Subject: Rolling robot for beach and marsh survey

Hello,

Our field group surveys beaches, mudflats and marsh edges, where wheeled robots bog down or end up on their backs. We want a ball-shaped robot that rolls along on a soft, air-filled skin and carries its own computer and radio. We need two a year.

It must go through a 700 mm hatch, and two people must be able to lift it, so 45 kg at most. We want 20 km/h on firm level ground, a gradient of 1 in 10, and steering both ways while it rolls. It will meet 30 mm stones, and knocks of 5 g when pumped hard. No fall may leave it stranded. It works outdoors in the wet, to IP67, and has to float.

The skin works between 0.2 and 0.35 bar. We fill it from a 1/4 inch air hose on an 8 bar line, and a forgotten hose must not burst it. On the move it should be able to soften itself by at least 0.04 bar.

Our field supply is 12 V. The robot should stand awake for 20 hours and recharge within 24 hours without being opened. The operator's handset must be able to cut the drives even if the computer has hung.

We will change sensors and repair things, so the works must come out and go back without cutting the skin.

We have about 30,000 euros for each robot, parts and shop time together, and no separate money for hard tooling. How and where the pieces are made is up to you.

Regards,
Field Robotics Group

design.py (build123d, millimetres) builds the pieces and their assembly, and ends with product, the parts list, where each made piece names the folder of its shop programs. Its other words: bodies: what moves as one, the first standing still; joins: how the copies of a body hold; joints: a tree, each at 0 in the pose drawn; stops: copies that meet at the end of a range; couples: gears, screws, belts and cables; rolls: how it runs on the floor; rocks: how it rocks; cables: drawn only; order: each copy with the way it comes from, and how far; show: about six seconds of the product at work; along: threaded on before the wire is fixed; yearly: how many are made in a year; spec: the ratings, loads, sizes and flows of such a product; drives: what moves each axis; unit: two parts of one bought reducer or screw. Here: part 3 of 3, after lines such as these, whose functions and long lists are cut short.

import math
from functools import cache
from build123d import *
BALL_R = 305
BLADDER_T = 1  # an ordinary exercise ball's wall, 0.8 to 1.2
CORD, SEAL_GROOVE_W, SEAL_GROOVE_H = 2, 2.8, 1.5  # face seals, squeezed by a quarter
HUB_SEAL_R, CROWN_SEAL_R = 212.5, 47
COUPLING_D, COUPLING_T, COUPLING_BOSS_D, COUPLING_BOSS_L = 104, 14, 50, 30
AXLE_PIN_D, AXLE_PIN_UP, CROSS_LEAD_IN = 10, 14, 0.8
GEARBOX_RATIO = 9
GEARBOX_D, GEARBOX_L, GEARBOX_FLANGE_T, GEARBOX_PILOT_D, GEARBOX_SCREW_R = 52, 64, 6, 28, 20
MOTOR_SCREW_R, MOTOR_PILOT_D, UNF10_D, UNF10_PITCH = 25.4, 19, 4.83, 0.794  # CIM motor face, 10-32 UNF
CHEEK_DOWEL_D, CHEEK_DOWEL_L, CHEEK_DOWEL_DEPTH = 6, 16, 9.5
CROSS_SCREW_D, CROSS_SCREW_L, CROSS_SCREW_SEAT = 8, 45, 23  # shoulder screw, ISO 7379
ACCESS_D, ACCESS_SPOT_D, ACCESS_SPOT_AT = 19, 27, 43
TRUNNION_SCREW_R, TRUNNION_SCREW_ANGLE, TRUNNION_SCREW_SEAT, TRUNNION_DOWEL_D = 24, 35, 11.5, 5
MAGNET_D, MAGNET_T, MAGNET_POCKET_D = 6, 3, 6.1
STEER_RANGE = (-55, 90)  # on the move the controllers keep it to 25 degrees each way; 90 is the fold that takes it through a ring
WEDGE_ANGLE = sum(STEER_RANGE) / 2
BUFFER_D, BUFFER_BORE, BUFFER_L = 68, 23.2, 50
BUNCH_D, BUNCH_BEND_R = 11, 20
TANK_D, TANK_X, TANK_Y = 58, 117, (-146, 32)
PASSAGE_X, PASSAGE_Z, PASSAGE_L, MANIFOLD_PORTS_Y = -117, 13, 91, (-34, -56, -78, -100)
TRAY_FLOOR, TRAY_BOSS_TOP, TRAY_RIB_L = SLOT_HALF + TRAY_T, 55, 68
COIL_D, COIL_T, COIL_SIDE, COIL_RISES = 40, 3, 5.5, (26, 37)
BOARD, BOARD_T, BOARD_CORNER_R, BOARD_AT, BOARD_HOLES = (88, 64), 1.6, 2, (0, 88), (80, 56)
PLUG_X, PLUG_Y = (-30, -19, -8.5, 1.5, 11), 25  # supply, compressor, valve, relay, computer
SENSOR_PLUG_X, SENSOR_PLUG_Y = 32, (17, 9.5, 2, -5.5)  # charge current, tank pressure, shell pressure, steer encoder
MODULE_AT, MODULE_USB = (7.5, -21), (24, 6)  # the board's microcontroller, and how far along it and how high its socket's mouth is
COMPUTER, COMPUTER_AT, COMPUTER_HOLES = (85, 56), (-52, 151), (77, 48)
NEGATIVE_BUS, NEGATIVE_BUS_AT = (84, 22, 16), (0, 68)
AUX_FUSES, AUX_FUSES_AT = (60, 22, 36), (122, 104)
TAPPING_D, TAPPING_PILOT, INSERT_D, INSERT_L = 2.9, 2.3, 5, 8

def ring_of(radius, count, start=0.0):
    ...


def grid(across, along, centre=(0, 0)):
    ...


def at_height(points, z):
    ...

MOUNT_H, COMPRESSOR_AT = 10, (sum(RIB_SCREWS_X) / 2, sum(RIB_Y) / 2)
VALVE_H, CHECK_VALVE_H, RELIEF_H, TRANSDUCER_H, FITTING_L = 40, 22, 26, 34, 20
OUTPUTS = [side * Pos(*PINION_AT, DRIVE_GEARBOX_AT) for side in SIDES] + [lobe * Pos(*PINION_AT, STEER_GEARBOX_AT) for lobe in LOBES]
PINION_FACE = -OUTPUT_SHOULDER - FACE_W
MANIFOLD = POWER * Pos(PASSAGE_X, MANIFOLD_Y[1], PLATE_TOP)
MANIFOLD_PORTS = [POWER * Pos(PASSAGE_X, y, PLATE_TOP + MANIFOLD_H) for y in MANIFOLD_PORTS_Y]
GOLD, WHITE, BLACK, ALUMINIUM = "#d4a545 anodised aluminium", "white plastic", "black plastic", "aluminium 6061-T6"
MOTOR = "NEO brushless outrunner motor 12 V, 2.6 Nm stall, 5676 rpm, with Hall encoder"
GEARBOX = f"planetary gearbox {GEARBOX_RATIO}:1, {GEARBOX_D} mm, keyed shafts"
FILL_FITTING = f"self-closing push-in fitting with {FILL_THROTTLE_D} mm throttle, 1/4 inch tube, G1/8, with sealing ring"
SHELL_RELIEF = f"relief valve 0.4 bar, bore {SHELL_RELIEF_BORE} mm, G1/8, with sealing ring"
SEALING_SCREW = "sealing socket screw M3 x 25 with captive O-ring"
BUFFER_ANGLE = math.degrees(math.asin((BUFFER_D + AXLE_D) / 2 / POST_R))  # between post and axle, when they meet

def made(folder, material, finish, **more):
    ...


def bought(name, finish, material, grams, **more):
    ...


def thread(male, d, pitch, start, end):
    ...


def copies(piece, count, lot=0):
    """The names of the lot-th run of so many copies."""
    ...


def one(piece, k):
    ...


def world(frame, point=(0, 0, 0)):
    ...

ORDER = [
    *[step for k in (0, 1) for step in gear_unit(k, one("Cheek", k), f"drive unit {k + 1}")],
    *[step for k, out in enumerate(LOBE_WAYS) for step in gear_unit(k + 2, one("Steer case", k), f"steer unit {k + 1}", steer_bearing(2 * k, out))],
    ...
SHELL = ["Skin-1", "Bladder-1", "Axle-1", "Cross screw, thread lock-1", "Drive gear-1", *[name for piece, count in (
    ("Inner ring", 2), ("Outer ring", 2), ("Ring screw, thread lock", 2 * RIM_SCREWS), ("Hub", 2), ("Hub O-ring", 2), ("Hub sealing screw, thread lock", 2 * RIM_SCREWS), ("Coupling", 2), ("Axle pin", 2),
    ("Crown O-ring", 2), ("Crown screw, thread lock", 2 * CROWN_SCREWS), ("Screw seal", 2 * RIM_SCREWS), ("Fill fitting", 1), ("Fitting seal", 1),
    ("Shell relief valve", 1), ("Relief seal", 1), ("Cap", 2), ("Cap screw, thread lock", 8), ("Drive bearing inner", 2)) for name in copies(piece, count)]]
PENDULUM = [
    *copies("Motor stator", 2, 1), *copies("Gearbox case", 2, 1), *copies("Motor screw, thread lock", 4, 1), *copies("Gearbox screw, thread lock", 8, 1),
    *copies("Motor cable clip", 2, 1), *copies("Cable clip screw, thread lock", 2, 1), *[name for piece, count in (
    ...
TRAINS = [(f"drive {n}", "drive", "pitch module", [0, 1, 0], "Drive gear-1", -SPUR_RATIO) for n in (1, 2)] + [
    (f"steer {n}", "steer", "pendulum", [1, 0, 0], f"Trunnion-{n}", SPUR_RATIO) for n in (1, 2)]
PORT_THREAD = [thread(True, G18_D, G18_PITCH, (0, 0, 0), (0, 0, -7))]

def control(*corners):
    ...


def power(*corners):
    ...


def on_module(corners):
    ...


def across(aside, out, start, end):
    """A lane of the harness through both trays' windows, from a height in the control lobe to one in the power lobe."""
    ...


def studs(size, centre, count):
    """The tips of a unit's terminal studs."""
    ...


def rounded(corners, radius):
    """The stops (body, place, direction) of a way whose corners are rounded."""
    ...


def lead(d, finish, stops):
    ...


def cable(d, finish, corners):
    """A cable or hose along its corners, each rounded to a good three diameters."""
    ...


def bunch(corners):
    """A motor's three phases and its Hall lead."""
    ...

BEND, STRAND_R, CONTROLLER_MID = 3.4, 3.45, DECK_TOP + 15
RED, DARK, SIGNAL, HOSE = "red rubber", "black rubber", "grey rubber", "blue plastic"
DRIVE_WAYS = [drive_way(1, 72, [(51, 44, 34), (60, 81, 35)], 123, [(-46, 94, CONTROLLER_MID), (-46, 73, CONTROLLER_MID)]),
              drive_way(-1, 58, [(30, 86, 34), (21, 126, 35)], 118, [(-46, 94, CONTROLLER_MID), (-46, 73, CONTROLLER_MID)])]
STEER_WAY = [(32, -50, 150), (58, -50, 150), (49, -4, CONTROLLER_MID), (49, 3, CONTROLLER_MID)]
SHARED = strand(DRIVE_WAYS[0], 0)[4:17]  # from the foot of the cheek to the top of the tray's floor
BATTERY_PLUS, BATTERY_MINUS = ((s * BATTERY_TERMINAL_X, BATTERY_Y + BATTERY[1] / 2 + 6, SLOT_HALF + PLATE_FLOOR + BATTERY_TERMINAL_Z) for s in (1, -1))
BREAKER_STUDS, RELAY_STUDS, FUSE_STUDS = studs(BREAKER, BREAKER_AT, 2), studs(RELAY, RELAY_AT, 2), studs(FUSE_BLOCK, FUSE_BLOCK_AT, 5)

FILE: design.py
BUS_STUDS, AUX_STUDS = studs(NEGATIVE_BUS, NEGATIVE_BUS_AT, 4), studs(AUX_FUSES, AUX_FUSES_AT, 4)
BOARD_TOP = TRAY_BOSS_TOP + BOARD_T
PLUGS = [(BOARD_AT[0] + x, BOARD_AT[1] + PLUG_Y, BOARD_TOP) for x in PLUG_X]
SENSOR_PLUGS = [(BOARD_AT[0] + SENSOR_PLUG_X, BOARD_AT[1] + y, BOARD_TOP) for y in SENSOR_PLUG_Y]
MODULE_SOCKET = (BOARD_AT[0] + MODULE_AT[0] + MODULE_USB[0], BOARD_AT[1] + MODULE_AT[1], BOARD_TOP + MODULE_USB[1])
USB_PORTS = at_height(grid(12, 18, (COMPUTER_AT[0] - 32, COMPUTER_AT[1])), BOARD_TOP + 15)
# Supply rails, all cables:
#   12 V battery rail, 138 A at rated torque and 410 A for 2 s: two 20 Ah batteries in parallel, each behind its own protection, 16 mm2
#     -> 150 A breaker, which resets itself -> battery relay and auxiliary fuses, 25 and 16 mm2
#   12 V motor rail, 4 x 32 A and 4 x 100 A for 2 s: battery relay -> a 60 A fuse -> one controller for each motor, 6 mm2 a pole; phases 12 AWG
#   12 V auxiliary rail, 7.5 A: 15 A fuse -> radio switch -> power board's fuse -> compressor 5 A, solenoid valve 0.25 A, relay coil 0.3 A, computer 1 A
#   5 V, 0.1 A: the power board -> its microcontroller, and the steer encoder, both pressure sensors and the current sensor, which it reads
#   5 V, 1 A: the computer's four USB ports -> router, both inertial units, and the link to the microcontroller
#   13.5 V charge rail, 2.2 A: four coils -> converter -> current sensor -> 5 A fuse -> battery side of the relay.
#     To charge, the ball is let down through its fill port and sinks into a bowl, whose coils then lie against the skin under these four.
# Each motor's three phases and Hall lead run to its controller; the controllers hang on one CAN chain, terminated at both ends.
# The operator's radio key, with the stop button, has a link of its own. One contact of the radio switch turns the robot on and off; asleep it draws 2 mA.
# Its other contact is in series with the relay's coil: the stop button or a lost link drops all four drives, whatever the computer does.
# The microcontroller drops them too, if the computer falls silent.
# The compressor draws from the shell and the valve vents into it; the two tanks shift its pressure by 5 kPa, and one hub's valve lets off what passes 0.4 bar.
# A twin lead is drawn as one cable to its plus terminal, without its minus tail, and no lead has its lug, plug, sleeve or ties
CABLES = [
    # Control lobe's battery, plus, to the breaker
    cable(8.5, RED, control(BATTERY_PLUS, (45, 32, 101)) + across(-4.7, 13, 82, 63) + power((-1, 185, 92), (76, 162, 111), BREAKER_STUDS[1])),
    # Control lobe's battery, minus, to the negative bus
    cable(8.5, DARK, control(BATTERY_MINUS, (-22, 36, 114)) + across(4.7, 13, 93, 85) + power((-44, 87, 85), BUS_STUDS[0])),
    # Power lobe's battery, plus, to the breaker
    cable(8.5, RED, power(BATTERY_PLUS, (80, 62, 106), BREAKER_STUDS[1])),
    # Power lobe's battery, minus, to the negative bus
    cable(8.5, DARK, power(BATTERY_MINUS, (-33, 16, 95), BUS_STUDS[1])),
    # Breaker to relay, and relay to fuse block
    cable(10.5, RED, power(BREAKER_STUDS[0], RELAY_STUDS[1])),
    cable(10.5, RED, power(RELAY_STUDS[0], FUSE_STUDS[1])),
    # Breaker to the auxiliary fuses
    cable(8.5, RED, power(BREAKER_STUDS[0], (90, 124, 117), AUX_STUDS[0])),
    # Control lobe's steer controller, plus
    cable(5, RED, control((40, 73, 141), (40, 82, 141), (42, 142, 82), (47, 162, 66)) + across(-2.8, 4.5, 47, 46) + power((-52, 170, 71), (-8, 125, 113), FUSE_STUDS[2])),
    # Control lobe's steer controller, minus
    cable(5, DARK, control((52, 73, 141), (52, 82, 141), (56, 140, 86)) + across(2.8, 4.5, 69, 70) + power((-29, 87, 111), BUS_STUDS[2])),
    # Control lobe's drive controller, plus
    cable(5, RED, control((-40, 3, 141), (-40, -18, 141), (-9, -14, 140), (29, 93, 131)) + across(8.4, 4.5, 81, 63) + power((-64, 135, 103), FUSE_STUDS[0])),
    # Control lobe's drive controller, minus
    cable(5, DARK, control((-52, 3, 141), (-52, -8, 141), (-55, -32, 112)) + across(-8.4, 4.5, 74, 68) + power((-18, 108, 112), BUS_STUDS[2])),
    # Power lobe's steer controller, plus
    cable(5, RED, power(FUSE_STUDS[4], (40, 88, 141), (40, 73, 141))),
    # Power lobe's steer controller, minus
    cable(5, DARK, power(BUS_STUDS[3], (44, 115, 135), (52, 80, 141), (52, 73, 141))),
    # Power lobe's drive controller, plus
    cable(5, RED, power(FUSE_STUDS[3], (25, 90, 138), (-10, -9, 156), (-40, -27, 141), (-40, 3, 141))),
    # Power lobe's drive controller, minus
    cable(5, DARK, power(BUS_STUDS[3], (0, 30, 131), (-22, -13, 139), (-52, -20, 141), (-52, 3, 141))),
    # The two steer motors, and the two drive motors
    *[wire for way in (control(*STEER_WAY), power(*STEER_WAY), *DRIVE_WAYS) for wire in bunch(way)],
    # Negative bus to the auxiliary fuses
    cable(4, DARK, power(BUS_STUDS[3], (126, 72, 112), AUX_STUDS[3])),
    # Auxiliary fuse, 15 A, to the radio switch, twin lead
    cable(5.5, RED, control((-98, 110, 79), (-98, 110, 106)) + across(-7, -8, 60, 51) + power((-13, 142, 112), (97, 105, 114), AUX_STUDS[1])),
    # Radio switch to the power board, twin lead
    cable(5.5, RED, control((-98, 96, 79), (-98, 96, 113), (-30, 113, 73), PLUGS[0])),
    # Compressor, twin lead
    cable(5, DARK, control(PLUGS[1], (-19, 113, 72), (-106, -147, 128), (-128, -166, 100), (-128, -136, 100))),
    # Solenoid valve, twin lead
    cable(4, SIGNAL, control(PLUGS[2], (-8.5, 113, 72)) + across(7, -8, 71, 56) + power((-103, -30, 121), (-108, -34, 122))),
    # Power board to the radio switch's stop contact, twin lead
    cable(4, SIGNAL, control(PLUGS[3], (1.5, 113, 72), (-91, 92, 96), (-114, 96, 92), (-114, 96, 79))),
    # Stop contact to the relay's coil, twin lead
    cable(4, SIGNAL, control((-114, 110, 79), (-114, 110, 97), (-70, 126, 88)) + across(-7, -2, 57, 52) + power((-17.5, 166, 78))),
    # Computer supply, twin lead
    cable(4, DARK, control(PLUGS[4], (11, 113, 71), (-26, 126.5, 87), (-26, 126.5, 65.1))),
    # Power board's microcontroller, USB
    cable(3, SIGNAL, control(MODULE_SOCKET, (50, 67, 62.6), (33, 85, 89), (-56, 126, 100), (-78, 142, 78), USB_PORTS[1])),
    # Router, USB
    cable(3, SIGNAL, control(USB_PORTS[2], (-90, 160, 82), (41, 142, 105), (92, 136, 88), (92, 136, 79))),
    # Inertial unit of the pitch module, USB: it crosses the steer joint in the control lobe's bunch
    lead(3, SIGNAL, rounded(on_module(control((0, -91, 0), (0, -104, 0), (-35.8, -104, 32.9))) + [SHARED[0][:2]], 3 * BEND)[:-1] + SHARED
         + rounded([SHARED[-1][:2], (SHARED[-1][0], SHARED[-1][1] + 4.7 * SHARED[-1][2])] + control((22, 160, 74), (-78, 160, 85), USB_PORTS[0]), 3 * BEND)[1:]),
    # Inertial unit of the pendulum, USB
    cable(3, SIGNAL, control(USB_PORTS[3], (-90, 142, 84), (13, 143, 79)) + across(-5, -14, 51, 51) + power((-41, 99, 94), (0, 21, 113), (0, 16.5, 113))),
    # Current sensor, signal
    cable(3, SIGNAL, control(SENSOR_PLUGS[0], (32, 105, 74)) + across(5, -14, 54, 67) + power((-117, 40, 82), (-117, 40, 69))),
    # Tank pressure sensor
    cable(3, SIGNAL, control(SENSOR_PLUGS[1], (32, 97.5, 79)) + across(0, -14, 60, 54) + power((-54, -11, 107), (-109, -56, 117))),
    # Shell pressure sensor
    cable(3, SIGNAL, control(SENSOR_PLUGS[2], (32, 90, 68), (-117, 40, 82), (-117, 40, 69))),
    # Steer encoder
    cable(3, SIGNAL, control(SENSOR_PLUGS[3], (32, 82.5, 64), (0, 22, 113.2), (0, 15, 113.2))),
    # CAN, computer to first controller
    cable(3, SIGNAL, control((-51, 126.5, 65.1), (-51, 126.5, 71), (-72, 86, 128), (-77, 55, 140), (-63.5, 55, 140))),
    # CAN, between the two controllers of each lobe
    *[cable(3, SIGNAL, lobe((-28.5, 55, 140), (28.5, 55, 140))) for lobe in (control, power)],
    # CAN, across to the power lobe
    cable(3, SIGNAL, control((63.5, 55, 140), (75, 55, 140), (76, 72, 113)) + across(0, -8, 52, 53) + power((-77, 123, 111), (-75, 55, 140), (-63.5, 55, 140))),
    # Charging coil 1 to the converter
    cable(2.5, RED, power((24, -224.2, 108), (22.5, -210.8, 101.5), (0, -196, 137), (-54, -100, 150), (-140, 104, 83), (-140, 104, 75))),
    # Charging coil 2 to the converter
    cable(2.5, RED, power((-24, -224.2, 108), (-22.5, -210.8, 101.5), (-38, -196, 137), (-70, -111, 149), (-135, 104, 88), (-135, 104, 75))),
    # Charging coil 3 to the converter
    cable(2.5, RED, power((24, -199.5, 148.8), (22.5, -187.5, 139.8), (-14, -126, 146), (-130, 104, 102), (-130, 104, 75))),
    # Charging coil 4 to the converter
    cable(2.5, RED, power((-24, -199.5, 148.8), (-22.5, -187.5, 139.8), (-47, -119, 146), (-125, 104, 105), (-125, 104, 75))),
    # Link of the lower series pair of coils
    cable(2.5, RED, power((24, -223, 110.5), (22.9, -213.1, 105.7), (-22.9, -213.1, 105.7), (-24, -223, 110.5))),
    # Link of the upper series pair of coils
    cable(2.5, RED, power((24, -197.8, 151), (22.9, -189, 144.4), (-22.9, -189, 144.4), (-24, -197.8, 151))),
    # Converter's return to the auxiliary fuses
    cable(3, DARK, power((-96, 116, 75), (-96, 116, 84), (41, 107, 136), AUX_STUDS[3])),
    # Converter to current sensor
    cable(3, RED, power((-104, 100, 75), (-104, 100, 88), (-107, 40, 82), (-107, 40, 69))),
    # Current sensor to the auxiliary fuse, 5 A
    cable(3, RED, power((-127, 40, 69), (-127, 40, 90), (59, 117, 129), AUX_STUDS[2])),
    # Air: compressor to check valve
    cable(4, HOSE, control((-120, -27, 115), (-120, -20, 115), (22, 143, 78)) + across(0, -2, 55, 69) + power((-117, -100, 142), (-117, -100, 113))),
    # Air: manifold to the power lobe's tank
    cable(4, HOSE, power((-117, 5, 76), (-112, 16, 77), (117, 67, 94.5), (117, 48, 94.5))),
    # Air: manifold to the control lobe's tank
    cable(4, HOSE, control((117, 48, 94.5), (117, 54, 94.5)) + across(7, -2, 74, 58) + power((-87, 77, 71), (-117, 5, 76))),
]

product = {
    "name": "II spherical rolling robot",
    "yearly": 2,
    "pieces": {
        "Skin": made("skin", "rubber", "#d2c09a rubber"),
        "Inner ring": made("inner_ring", ALUMINIUM, GOLD),
        "Outer ring": made("outer_ring", ALUMINIUM, GOLD),
        "Hub": made("hub", ALUMINIUM, GOLD),
        "Cap": made("cap", "PA12", WHITE),
        "Axle": made("axle", ALUMINIUM, GOLD),
        "Coupling": made("coupling", ALUMINIUM, GOLD),
        "Pitch housing": made("pitch_housing", ALUMINIUM, GOLD),
        "Cheek": made("cheek", ALUMINIUM, GOLD),
        "Drive gear": made("drive_gear", "alloy steel 42CrMo4", "blackened steel"),
        "Pinion": made("pinion", "case-hardening steel 16MnCr5", "blackened steel"),
        "Trunnion": made("trunnion", "alloy steel 42CrMo4", "blackened steel"),
        "Bearing spacer": made("bearing_spacer", ALUMINIUM, "aluminium"),
        "Outer spacer": made("outer_spacer", ALUMINIUM, "aluminium"),
        "Trunnion cap": made("trunnion_cap", ALUMINIUM, "aluminium"),
        "Steer case": made("steer_case", ALUMINIUM, GOLD),
        "Bearing retainer": made("bearing_retainer", ALUMINIUM, GOLD),
        "Lobe plate": made("lobe_plate", ALUMINIUM, GOLD),
        "Tie post": made("tie_post", ALUMINIUM, "aluminium"),
        "Battery cradle": made("battery_cradle", "mild steel S235", "zinc steel"),
        "Battery strap": made("battery_strap", "aluminium 5052-H32", GOLD),
        "Battery pad": made("battery_pad", "foam", "black foam"),
        "Air manifold": made("air_manifold", ALUMINIUM, GOLD),
        "Control tray": made("control_tray", "PA12", WHITE),
        "Power tray": made("power_tray", "PA12", WHITE),
        "Bridge": made("bridge", "PA12", WHITE),
        "Left nose cover": made("left_nose_cover", "PA12", WHITE),
        "Right nose cover": made("right_nose_cover", "PA12", WHITE),
        "Belly cover": made("belly_cover", "PA12", WHITE),
        "Charging cover": made("charging_cover", "PA12", WHITE),
        "Power board": made("power_board", "FR4", "green"),

        # The whole ball weighs 1.3 kg, and 73% of it is left
        "Bladder": bought(f"exercise ball 600 mm, soft PVC, wall {BLADDER_T} mm, poles cut out", "dark grey rubber", "plasticised PVC, soft as rubber", 950),
        "Hub O-ring": {"bought": f"ORING {2 * HUB_SEAL_R - CORD:g}x{CORD}", "material": "rubber NBR"},
        "Crown O-ring": {"bought": f"ORING {2 * CROWN_SEAL_R - CORD}x{CORD}", "material": "rubber NBR"},
        "Fill fitting": bought(FILL_FITTING, BLACK, "brass", 12, threads=PORT_THREAD),
        "Fitting seal": bought(FILL_FITTING, "black rubber", "rubber NBR", 0.1),
        "Shell relief valve": bought(SHELL_RELIEF, BLACK, "brass", 12, threads=PORT_THREAD),
        "Relief seal": bought(SHELL_RELIEF, "black rubber", "rubber NBR", 0.1),
        "Hub sealing screw, thread lock": bought(SEALING_SCREW, "stainless steel", "stainless steel 316", 1.8, threads=[thread(True, 3, 0.5, (0, 0, 0), (0, 0, -25))]),
        "Screw seal": bought(SEALING_SCREW, "black rubber", "rubber NBR", 0.02),
        "Motor stator": bought(MOTOR, "black paint", "aluminium", 300,
                               threads=[thread(False, UNF10_D, UNF10_PITCH, (0, s * MOTOR_SCREW_R, 0), (0, s * MOTOR_SCREW_R, 9)) for s in (1, -1)]),
        "Motor rotor": bought(MOTOR, "steel", "steel", 130),
        "Gearbox case": bought(GEARBOX, "dark grey paint", "aluminium", 220, threads=[thread(False, 4, 0.7, (x, y, 0), (x, y, 11)) for x, y in ring_of(GEARBOX_SCREW_R, 4, 45)]),
        "Gearbox input": bought(GEARBOX, "steel", "steel", 40),
        "Gearbox output": bought(GEARBOX, "steel", "steel", 110, threads=[thread(False, 5, 0.8, (0, 0, PINION_FACE + 0.5), (0, 0, PINION_FACE + 17.5))]),
        "Drive bearing inner": bought("ball bearing 6809-2RS C3, 45 x 58 x 7", "steel", "steel", 16),
        "Drive bearing outer": bought("ball bearing 6809-2RS C3, 45 x 58 x 7", "steel", "steel", 24),
        "Steer bearing inner": {"bought": "BEARING 6805"},
        "Steer bearing outer": {"bought": "BEARING 6805"},
        "Stop buffer": bought(f"polyurethane tube 90 Shore A, {BUFFER_BORE} x {BUFFER_D} x {BUFFER_L}", "black rubber", "polyurethane rubber", 190),
        "Access plug": bought(f"blanking plug {ACCESS_D} mm", "white rubber", "silicone", 2),
        "Encoder magnet": bought(f"encoder magnet {MAGNET_D} x {MAGNET_T}, NdFeB N35 disc, diametrically magnetised", "chrome", "NdFeB, nickel-plated", 0.6),
        "Steer encoder": bought("absolute magnetic encoder, 5 V, analogue output", BLACK, "plastic", 15),
        "Inertial unit": bought("inertial measurement unit, 9 axes, USB 5 V", "#b02a20 paint", "aluminium", 15),
        "Battery": bought("LiFePO4 battery 12 V 20 Ah 240 Wh, 80 A lasting, 250 A for 10 s, with BMS protection and thermistor", "dark grey plastic", "ABS", 2500),
        "Motor controller": bought("brushless motor controller 12 V 60 A, 100 A for 2 s, CAN", BLACK, "plastic", 110),
        "Computer": bought("embedded computer with CAN and four USB ports, 12 V 8 W", "#1d6b2a plastic", "FR4", 90),
        "Router": bought("Wi-Fi router, 5 V 3 W", "dark grey plastic", "ABS", 45),
        "Radio switch": bought("radio receiver with two relays, 12 V 20 A: on and off, and a stop that opens when the link is lost; 2 mA asleep", BLACK, "plastic", 60),
        "Shell pressure sensor": bought("absolute pressure sensor 0 to 200 kPa, 5 V, analogue output", BLACK, "plastic", 12),
        "Main breaker": bought("thermal circuit breaker 12 V 150 A, 410 A for 5 s, self-resetting, M8 studs", BLACK, "plastic", 130),
        "Battery relay": bought("relay 12 V 200 A, 500 A for 10 s, M8 studs", BLACK, "plastic", 150),
        "Fuse block": bought("fuse block 12 V, 4 x 60 A slow, 100 A for 60 s, M8 studs between barriers", BLACK, "plastic", 170),
        "Negative bus": bought("bus bar 12 V 250 A, four M8 studs", BLACK, "plastic", 110),
        "Auxiliary fuse block": bought("fuse block with negative stud, 12 V, 15 A and 5 A, M5 studs between barriers", BLACK, "plastic", 55),
        "Charge converter": bought("coil rectifier and converter, 25 V to 13.5 V 3 A", "aluminium", "aluminium", 60),
        "Current sensor": bought("Hall current sensor 5 A, 5 V", BLACK, "plastic", 12),
        "Charging coil": bought(f"wireless charging receiver coil {COIL_D} mm on ferrite", "copper", "copper", 18),
        "Compressor": bought("piston air compressor 12 V 60 W 8 bar", "dark grey paint", "aluminium", 550),

        "Rubber mount": bought("rubber mount 10 x 10, M4 stud and M4 thread", "black rubber", "steel", 4,
                               threads=[thread(True, 4, 0.7, (0, 0, 0), (0, 0, -8)), thread(False, 4, 0.7, (0, 0, MOUNT_H), (0, 0, MOUNT_H - 6))]),
        "Air tank": bought("air tank 0.4 l 10 bar with push-in port", "aluminium", "aluminium", 190),
        "Tank clip": bought(f"rubber-lined P-clip DIN 3016, {TANK_D} mm, M5", "black rubber", "steel", 24),
        "Motor cable clip": bought(f"rubber-lined P-clip {BUNCH_D} mm, M4", "black rubber", "steel", 5),
        # Each G1/8 part seats on its own captive sealing ring, which is not drawn
        "Solenoid valve": bought("solenoid valve 2/2, normally closed, 12 V 3 W, G1/8", BLACK, "brass", 55, threads=PORT_THREAD),
        "Tank pressure sensor": bought("pressure transducer 0 to 10 bar, 5 V, G1/8", "steel", "stainless steel", 35, threads=PORT_THREAD),
        "Relief valve": bought("relief valve 8 bar, G1/8", "brass", "brass", 20, threads=PORT_THREAD),
        "Check valve": bought("check valve, push-in 4 mm, G1/8", "brass", "brass", 14, threads=PORT_THREAD),
        "Tank fitting": bought("twin push-in fitting 4 mm, G1/8", "brass", "brass", 12, threads=PORT_THREAD),  # its two mouths are drawn as one

        "Cross screw, thread lock": bought(f"shoulder screw ISO 7379 {CROSS_SCREW_D} x {CROSS_SCREW_L}, M6", "blackened steel", "steel", 25,
                              threads=[thread(True, 6, 1, (0, 0, -CROSS_SCREW_L), (0, 0, -CROSS_SCREW_L - 11))]),
        "Motor screw, thread lock": bought("socket cap screw 10-32 UNF x 1/2", "blackened steel", "steel", 3, threads=[thread(True, UNF10_D, UNF10_PITCH, (0, 0, 0), (0, 0, -12.7))]),
        "Pinion washer": bought("large washer ISO 7093 M5", "zinc steel", "steel", 1.5),
        "Axle pin": {"bought": f"ISO2338 {AXLE_PIN_D}x{COUPLING_BOSS_D}"},
        "Cheek dowel": {"bought": f"ISO2338 {CHEEK_DOWEL_D}x{CHEEK_DOWEL_L}"},
        **{piece: {"bought": name} for name, pieces in {
            f"ISO2338 {TRUNNION_DOWEL_D}x16": ["Trunnion dowel", "Case dowel"],
            "ISO4762 M3x8": ["Sensor screw", "Retainer screw"],
            "ISO4762 M3x16": ["Ring screw, thread lock"],
            "ISO4762 M4x8": ["Compressor screw, thread lock", "Cable clip screw, thread lock"],
            "ISO4762 M4x12": ["Cheek screw", "Gearbox screw, thread lock", "Strap screw", "Manifold screw", "Tray screw, thread lock", "Belly screw, thread lock", "Nose screw"],
            "ISO4762 M5x12": ["Clip screw, thread lock"],
            "ISO4762 M5x20": ["Trunnion screw", "Case screw"],
            "ISO4762 M10x25": ["Post screw, thread lock"],
            "ISO4762 M6x30": ["Cradle screw"],
            "ISO7380 M5x16": ["Pinion screw, thread lock"],
            "ISO10642 M3x12": ["Trunnion cap screw, thread lock"],
            "TAPPING 2.9x9.5": ["Board screw", "Unit screw", "Bridge screw", "Controller screw"],
            f"INSERT M4x{INSERT_L}": ["Tray insert", "Clip insert", "Cover insert"]}.items() for piece in pieces},
        **{piece: {"bought": name, "material": "stainless steel 316", "finish": "stainless steel"} for piece, name in (
            ("Cap screw, thread lock", "ISO4762 M3x16"), ("Crown screw, thread lock", "ISO7380 M5x16"))},
    },
    "bodies": {
        "pitch module": ["Pitch housing-1"], "shell": SHELL, "pendulum": PENDULUM,
        **{f"{train[0]} pinion": [one(piece, k) for piece in ("Pinion", "Pinion washer", "Pinion screw, thread lock", "Gearbox output")] for k, train in enumerate(TRAINS)},
        **{f"{train[0]} rotor": [one("Motor rotor", k), one("Gearbox input", k)] for k, train in enumerate(TRAINS)},
    },
    "joins": [
        *[["Skin-1", under, "overmould"] for under in ("Bladder-1", *copies("Outer ring", 2))],
        ["Access plug-1", "Pitch housing-1", "press"], ["Encoder magnet-1", "Trunnion cap-1", "glue"], ["Stop buffer-1", "Tie post-1", "press"],
        *[[one(a, k), b if b[-1].isdigit() else one(b, k), "press"] for k in (0, 1) for a, b in (
            ("Axle pin", "Coupling"), ("Trunnion dowel", "Pitch housing-1"), ("Drive bearing inner", "Drive gear-1"))],
        *[[one("Cheek dowel", k), "Pitch housing-1", "press"] for k in range(4)],
        *[[one("Battery pad", k), one("Battery strap", k // 2), "glue"] for k in range(4)],
        *[[one("Case dowel", k), one("Lobe plate", k // 2), "press"] for k in range(4)],
        # The knurled inserts are melted into their holes
        *[[one("Tray insert", k), ("Control tray-1", "Power tray-1")[k // 2], "press"] for k in range(4)],
        ["Clip insert-1", "Control tray-1", "press"], ["Clip insert-2", "Power tray-1", "press"],
        *[[one("Cover insert", k), ("Belly cover-1", "Charging cover-1")[k // 2], "press"] for k in range(4)],
        *[[one("Tank clip", k), one("Air tank", k // 2), "clamp"] for k in range(4)],
        *[[one("Charging coil", k), "Charging cover-1", "glue"] for k in range(4)],
    ],
    "joints": [
        {"name": "drive", "type": "hinge", "on": "pitch module", "moves": "shell", "at": [0, 0, BALL_R], "axis": [0, 1, 0]},
        {"name": "steer", "type": "hinge", "on": "pitch module", "moves": "pendulum", "at": [0, 0, BALL_R], "axis": [1, 0, 0], "range": list(STEER_RANGE)},
        *[{"name": f"{name} {part}", "type": "hinge", "on": carrier, "moves": f"{name} {part}", "at": world(place), "axis": axis}
          for (name, _, carrier, axis, _, _), place in zip(TRAINS, OUTPUTS) for part in ("pinion", "rotor")],
    ],
    "stops": [{"joint": "steer", "at": round(WEDGE_ANGLE + s * (90 - BUFFER_ANGLE), 1), "between": ["Stop buffer-1", "Axle-1"]} for s in (-1, 1)],
    "couples": [couple for k, (name, joint, _, _, gear, ratio) in enumerate(TRAINS) for couple in (
        {"follows": f"{name} pinion", "drive": joint, "ratio": ratio, "between": [one("Pinion", k), gear]},
        {"follows": f"{name} rotor", "drive": f"{name} pinion", "ratio": GEARBOX_RATIO, "between": [one("Gearbox input", k), one("Gearbox output", k)], "unit": True})],
    # 21:1, less a tenth in the gears: each motor gives 0.8 N m at 32 A, and 2.5 N m at its controller's 100 A.
    # Lifting the pendulum takes 22 N m at most; each controller reads its motor's thermistor and backs off when it is hot.
    # The figures are those of the two motors that share an axis; "by" names one of them
    "drives": [{"joint": joint, "by": [one("Motor stator", k), one("Motor rotor", k)], "rated": 30, "peak": 94, "speed": 1620, "brake": False} for joint, k in (("drive", 0), ("steer", 2))],
    "rolls": {"along": [1, 0, 0], "wheels": [["drive", "Skin-1"]], "driven_by": "drive"},
    "rocks": {"axis": [1, 0, 0], "centre": [0, 0, BALL_R], "range": [-25, 25]},  # at 28 a hub rim meets the ground
    "cables": CABLES,
    "order": ORDER,
    "show": [{"move": {"drive": 200}, "seconds": 1.5}, {"move": {"steer": 25, "rock": -23, "drive": 260}, "seconds": 1.2},
             {"move": {"steer": -25, "rock": 23, "drive": 160}, "seconds": 1.8}, {"move": {"steer": 0, "rock": 0, "drive": 0}, "seconds": 1.5}],
    "spec": {"size": [2 * BALL_R] * 3, "grams": 39100, "volts": 12, "ip": 67, "use": "outdoor, wet",
             "loads": [{"in": "Hub-1", "bar": 0.35}, {"in": "Air manifold-1", "bar": 8}],
             "flows": [{"of": "air", "bar": 8, "in": world(MANIFOLD_PORTS[3], (0, 0, CHECK_VALVE_H - 1)), "out": world(MANIFOLD, (0, FITTING_L - 1, PASSAGE_Z)), "bore": 2}]},
}
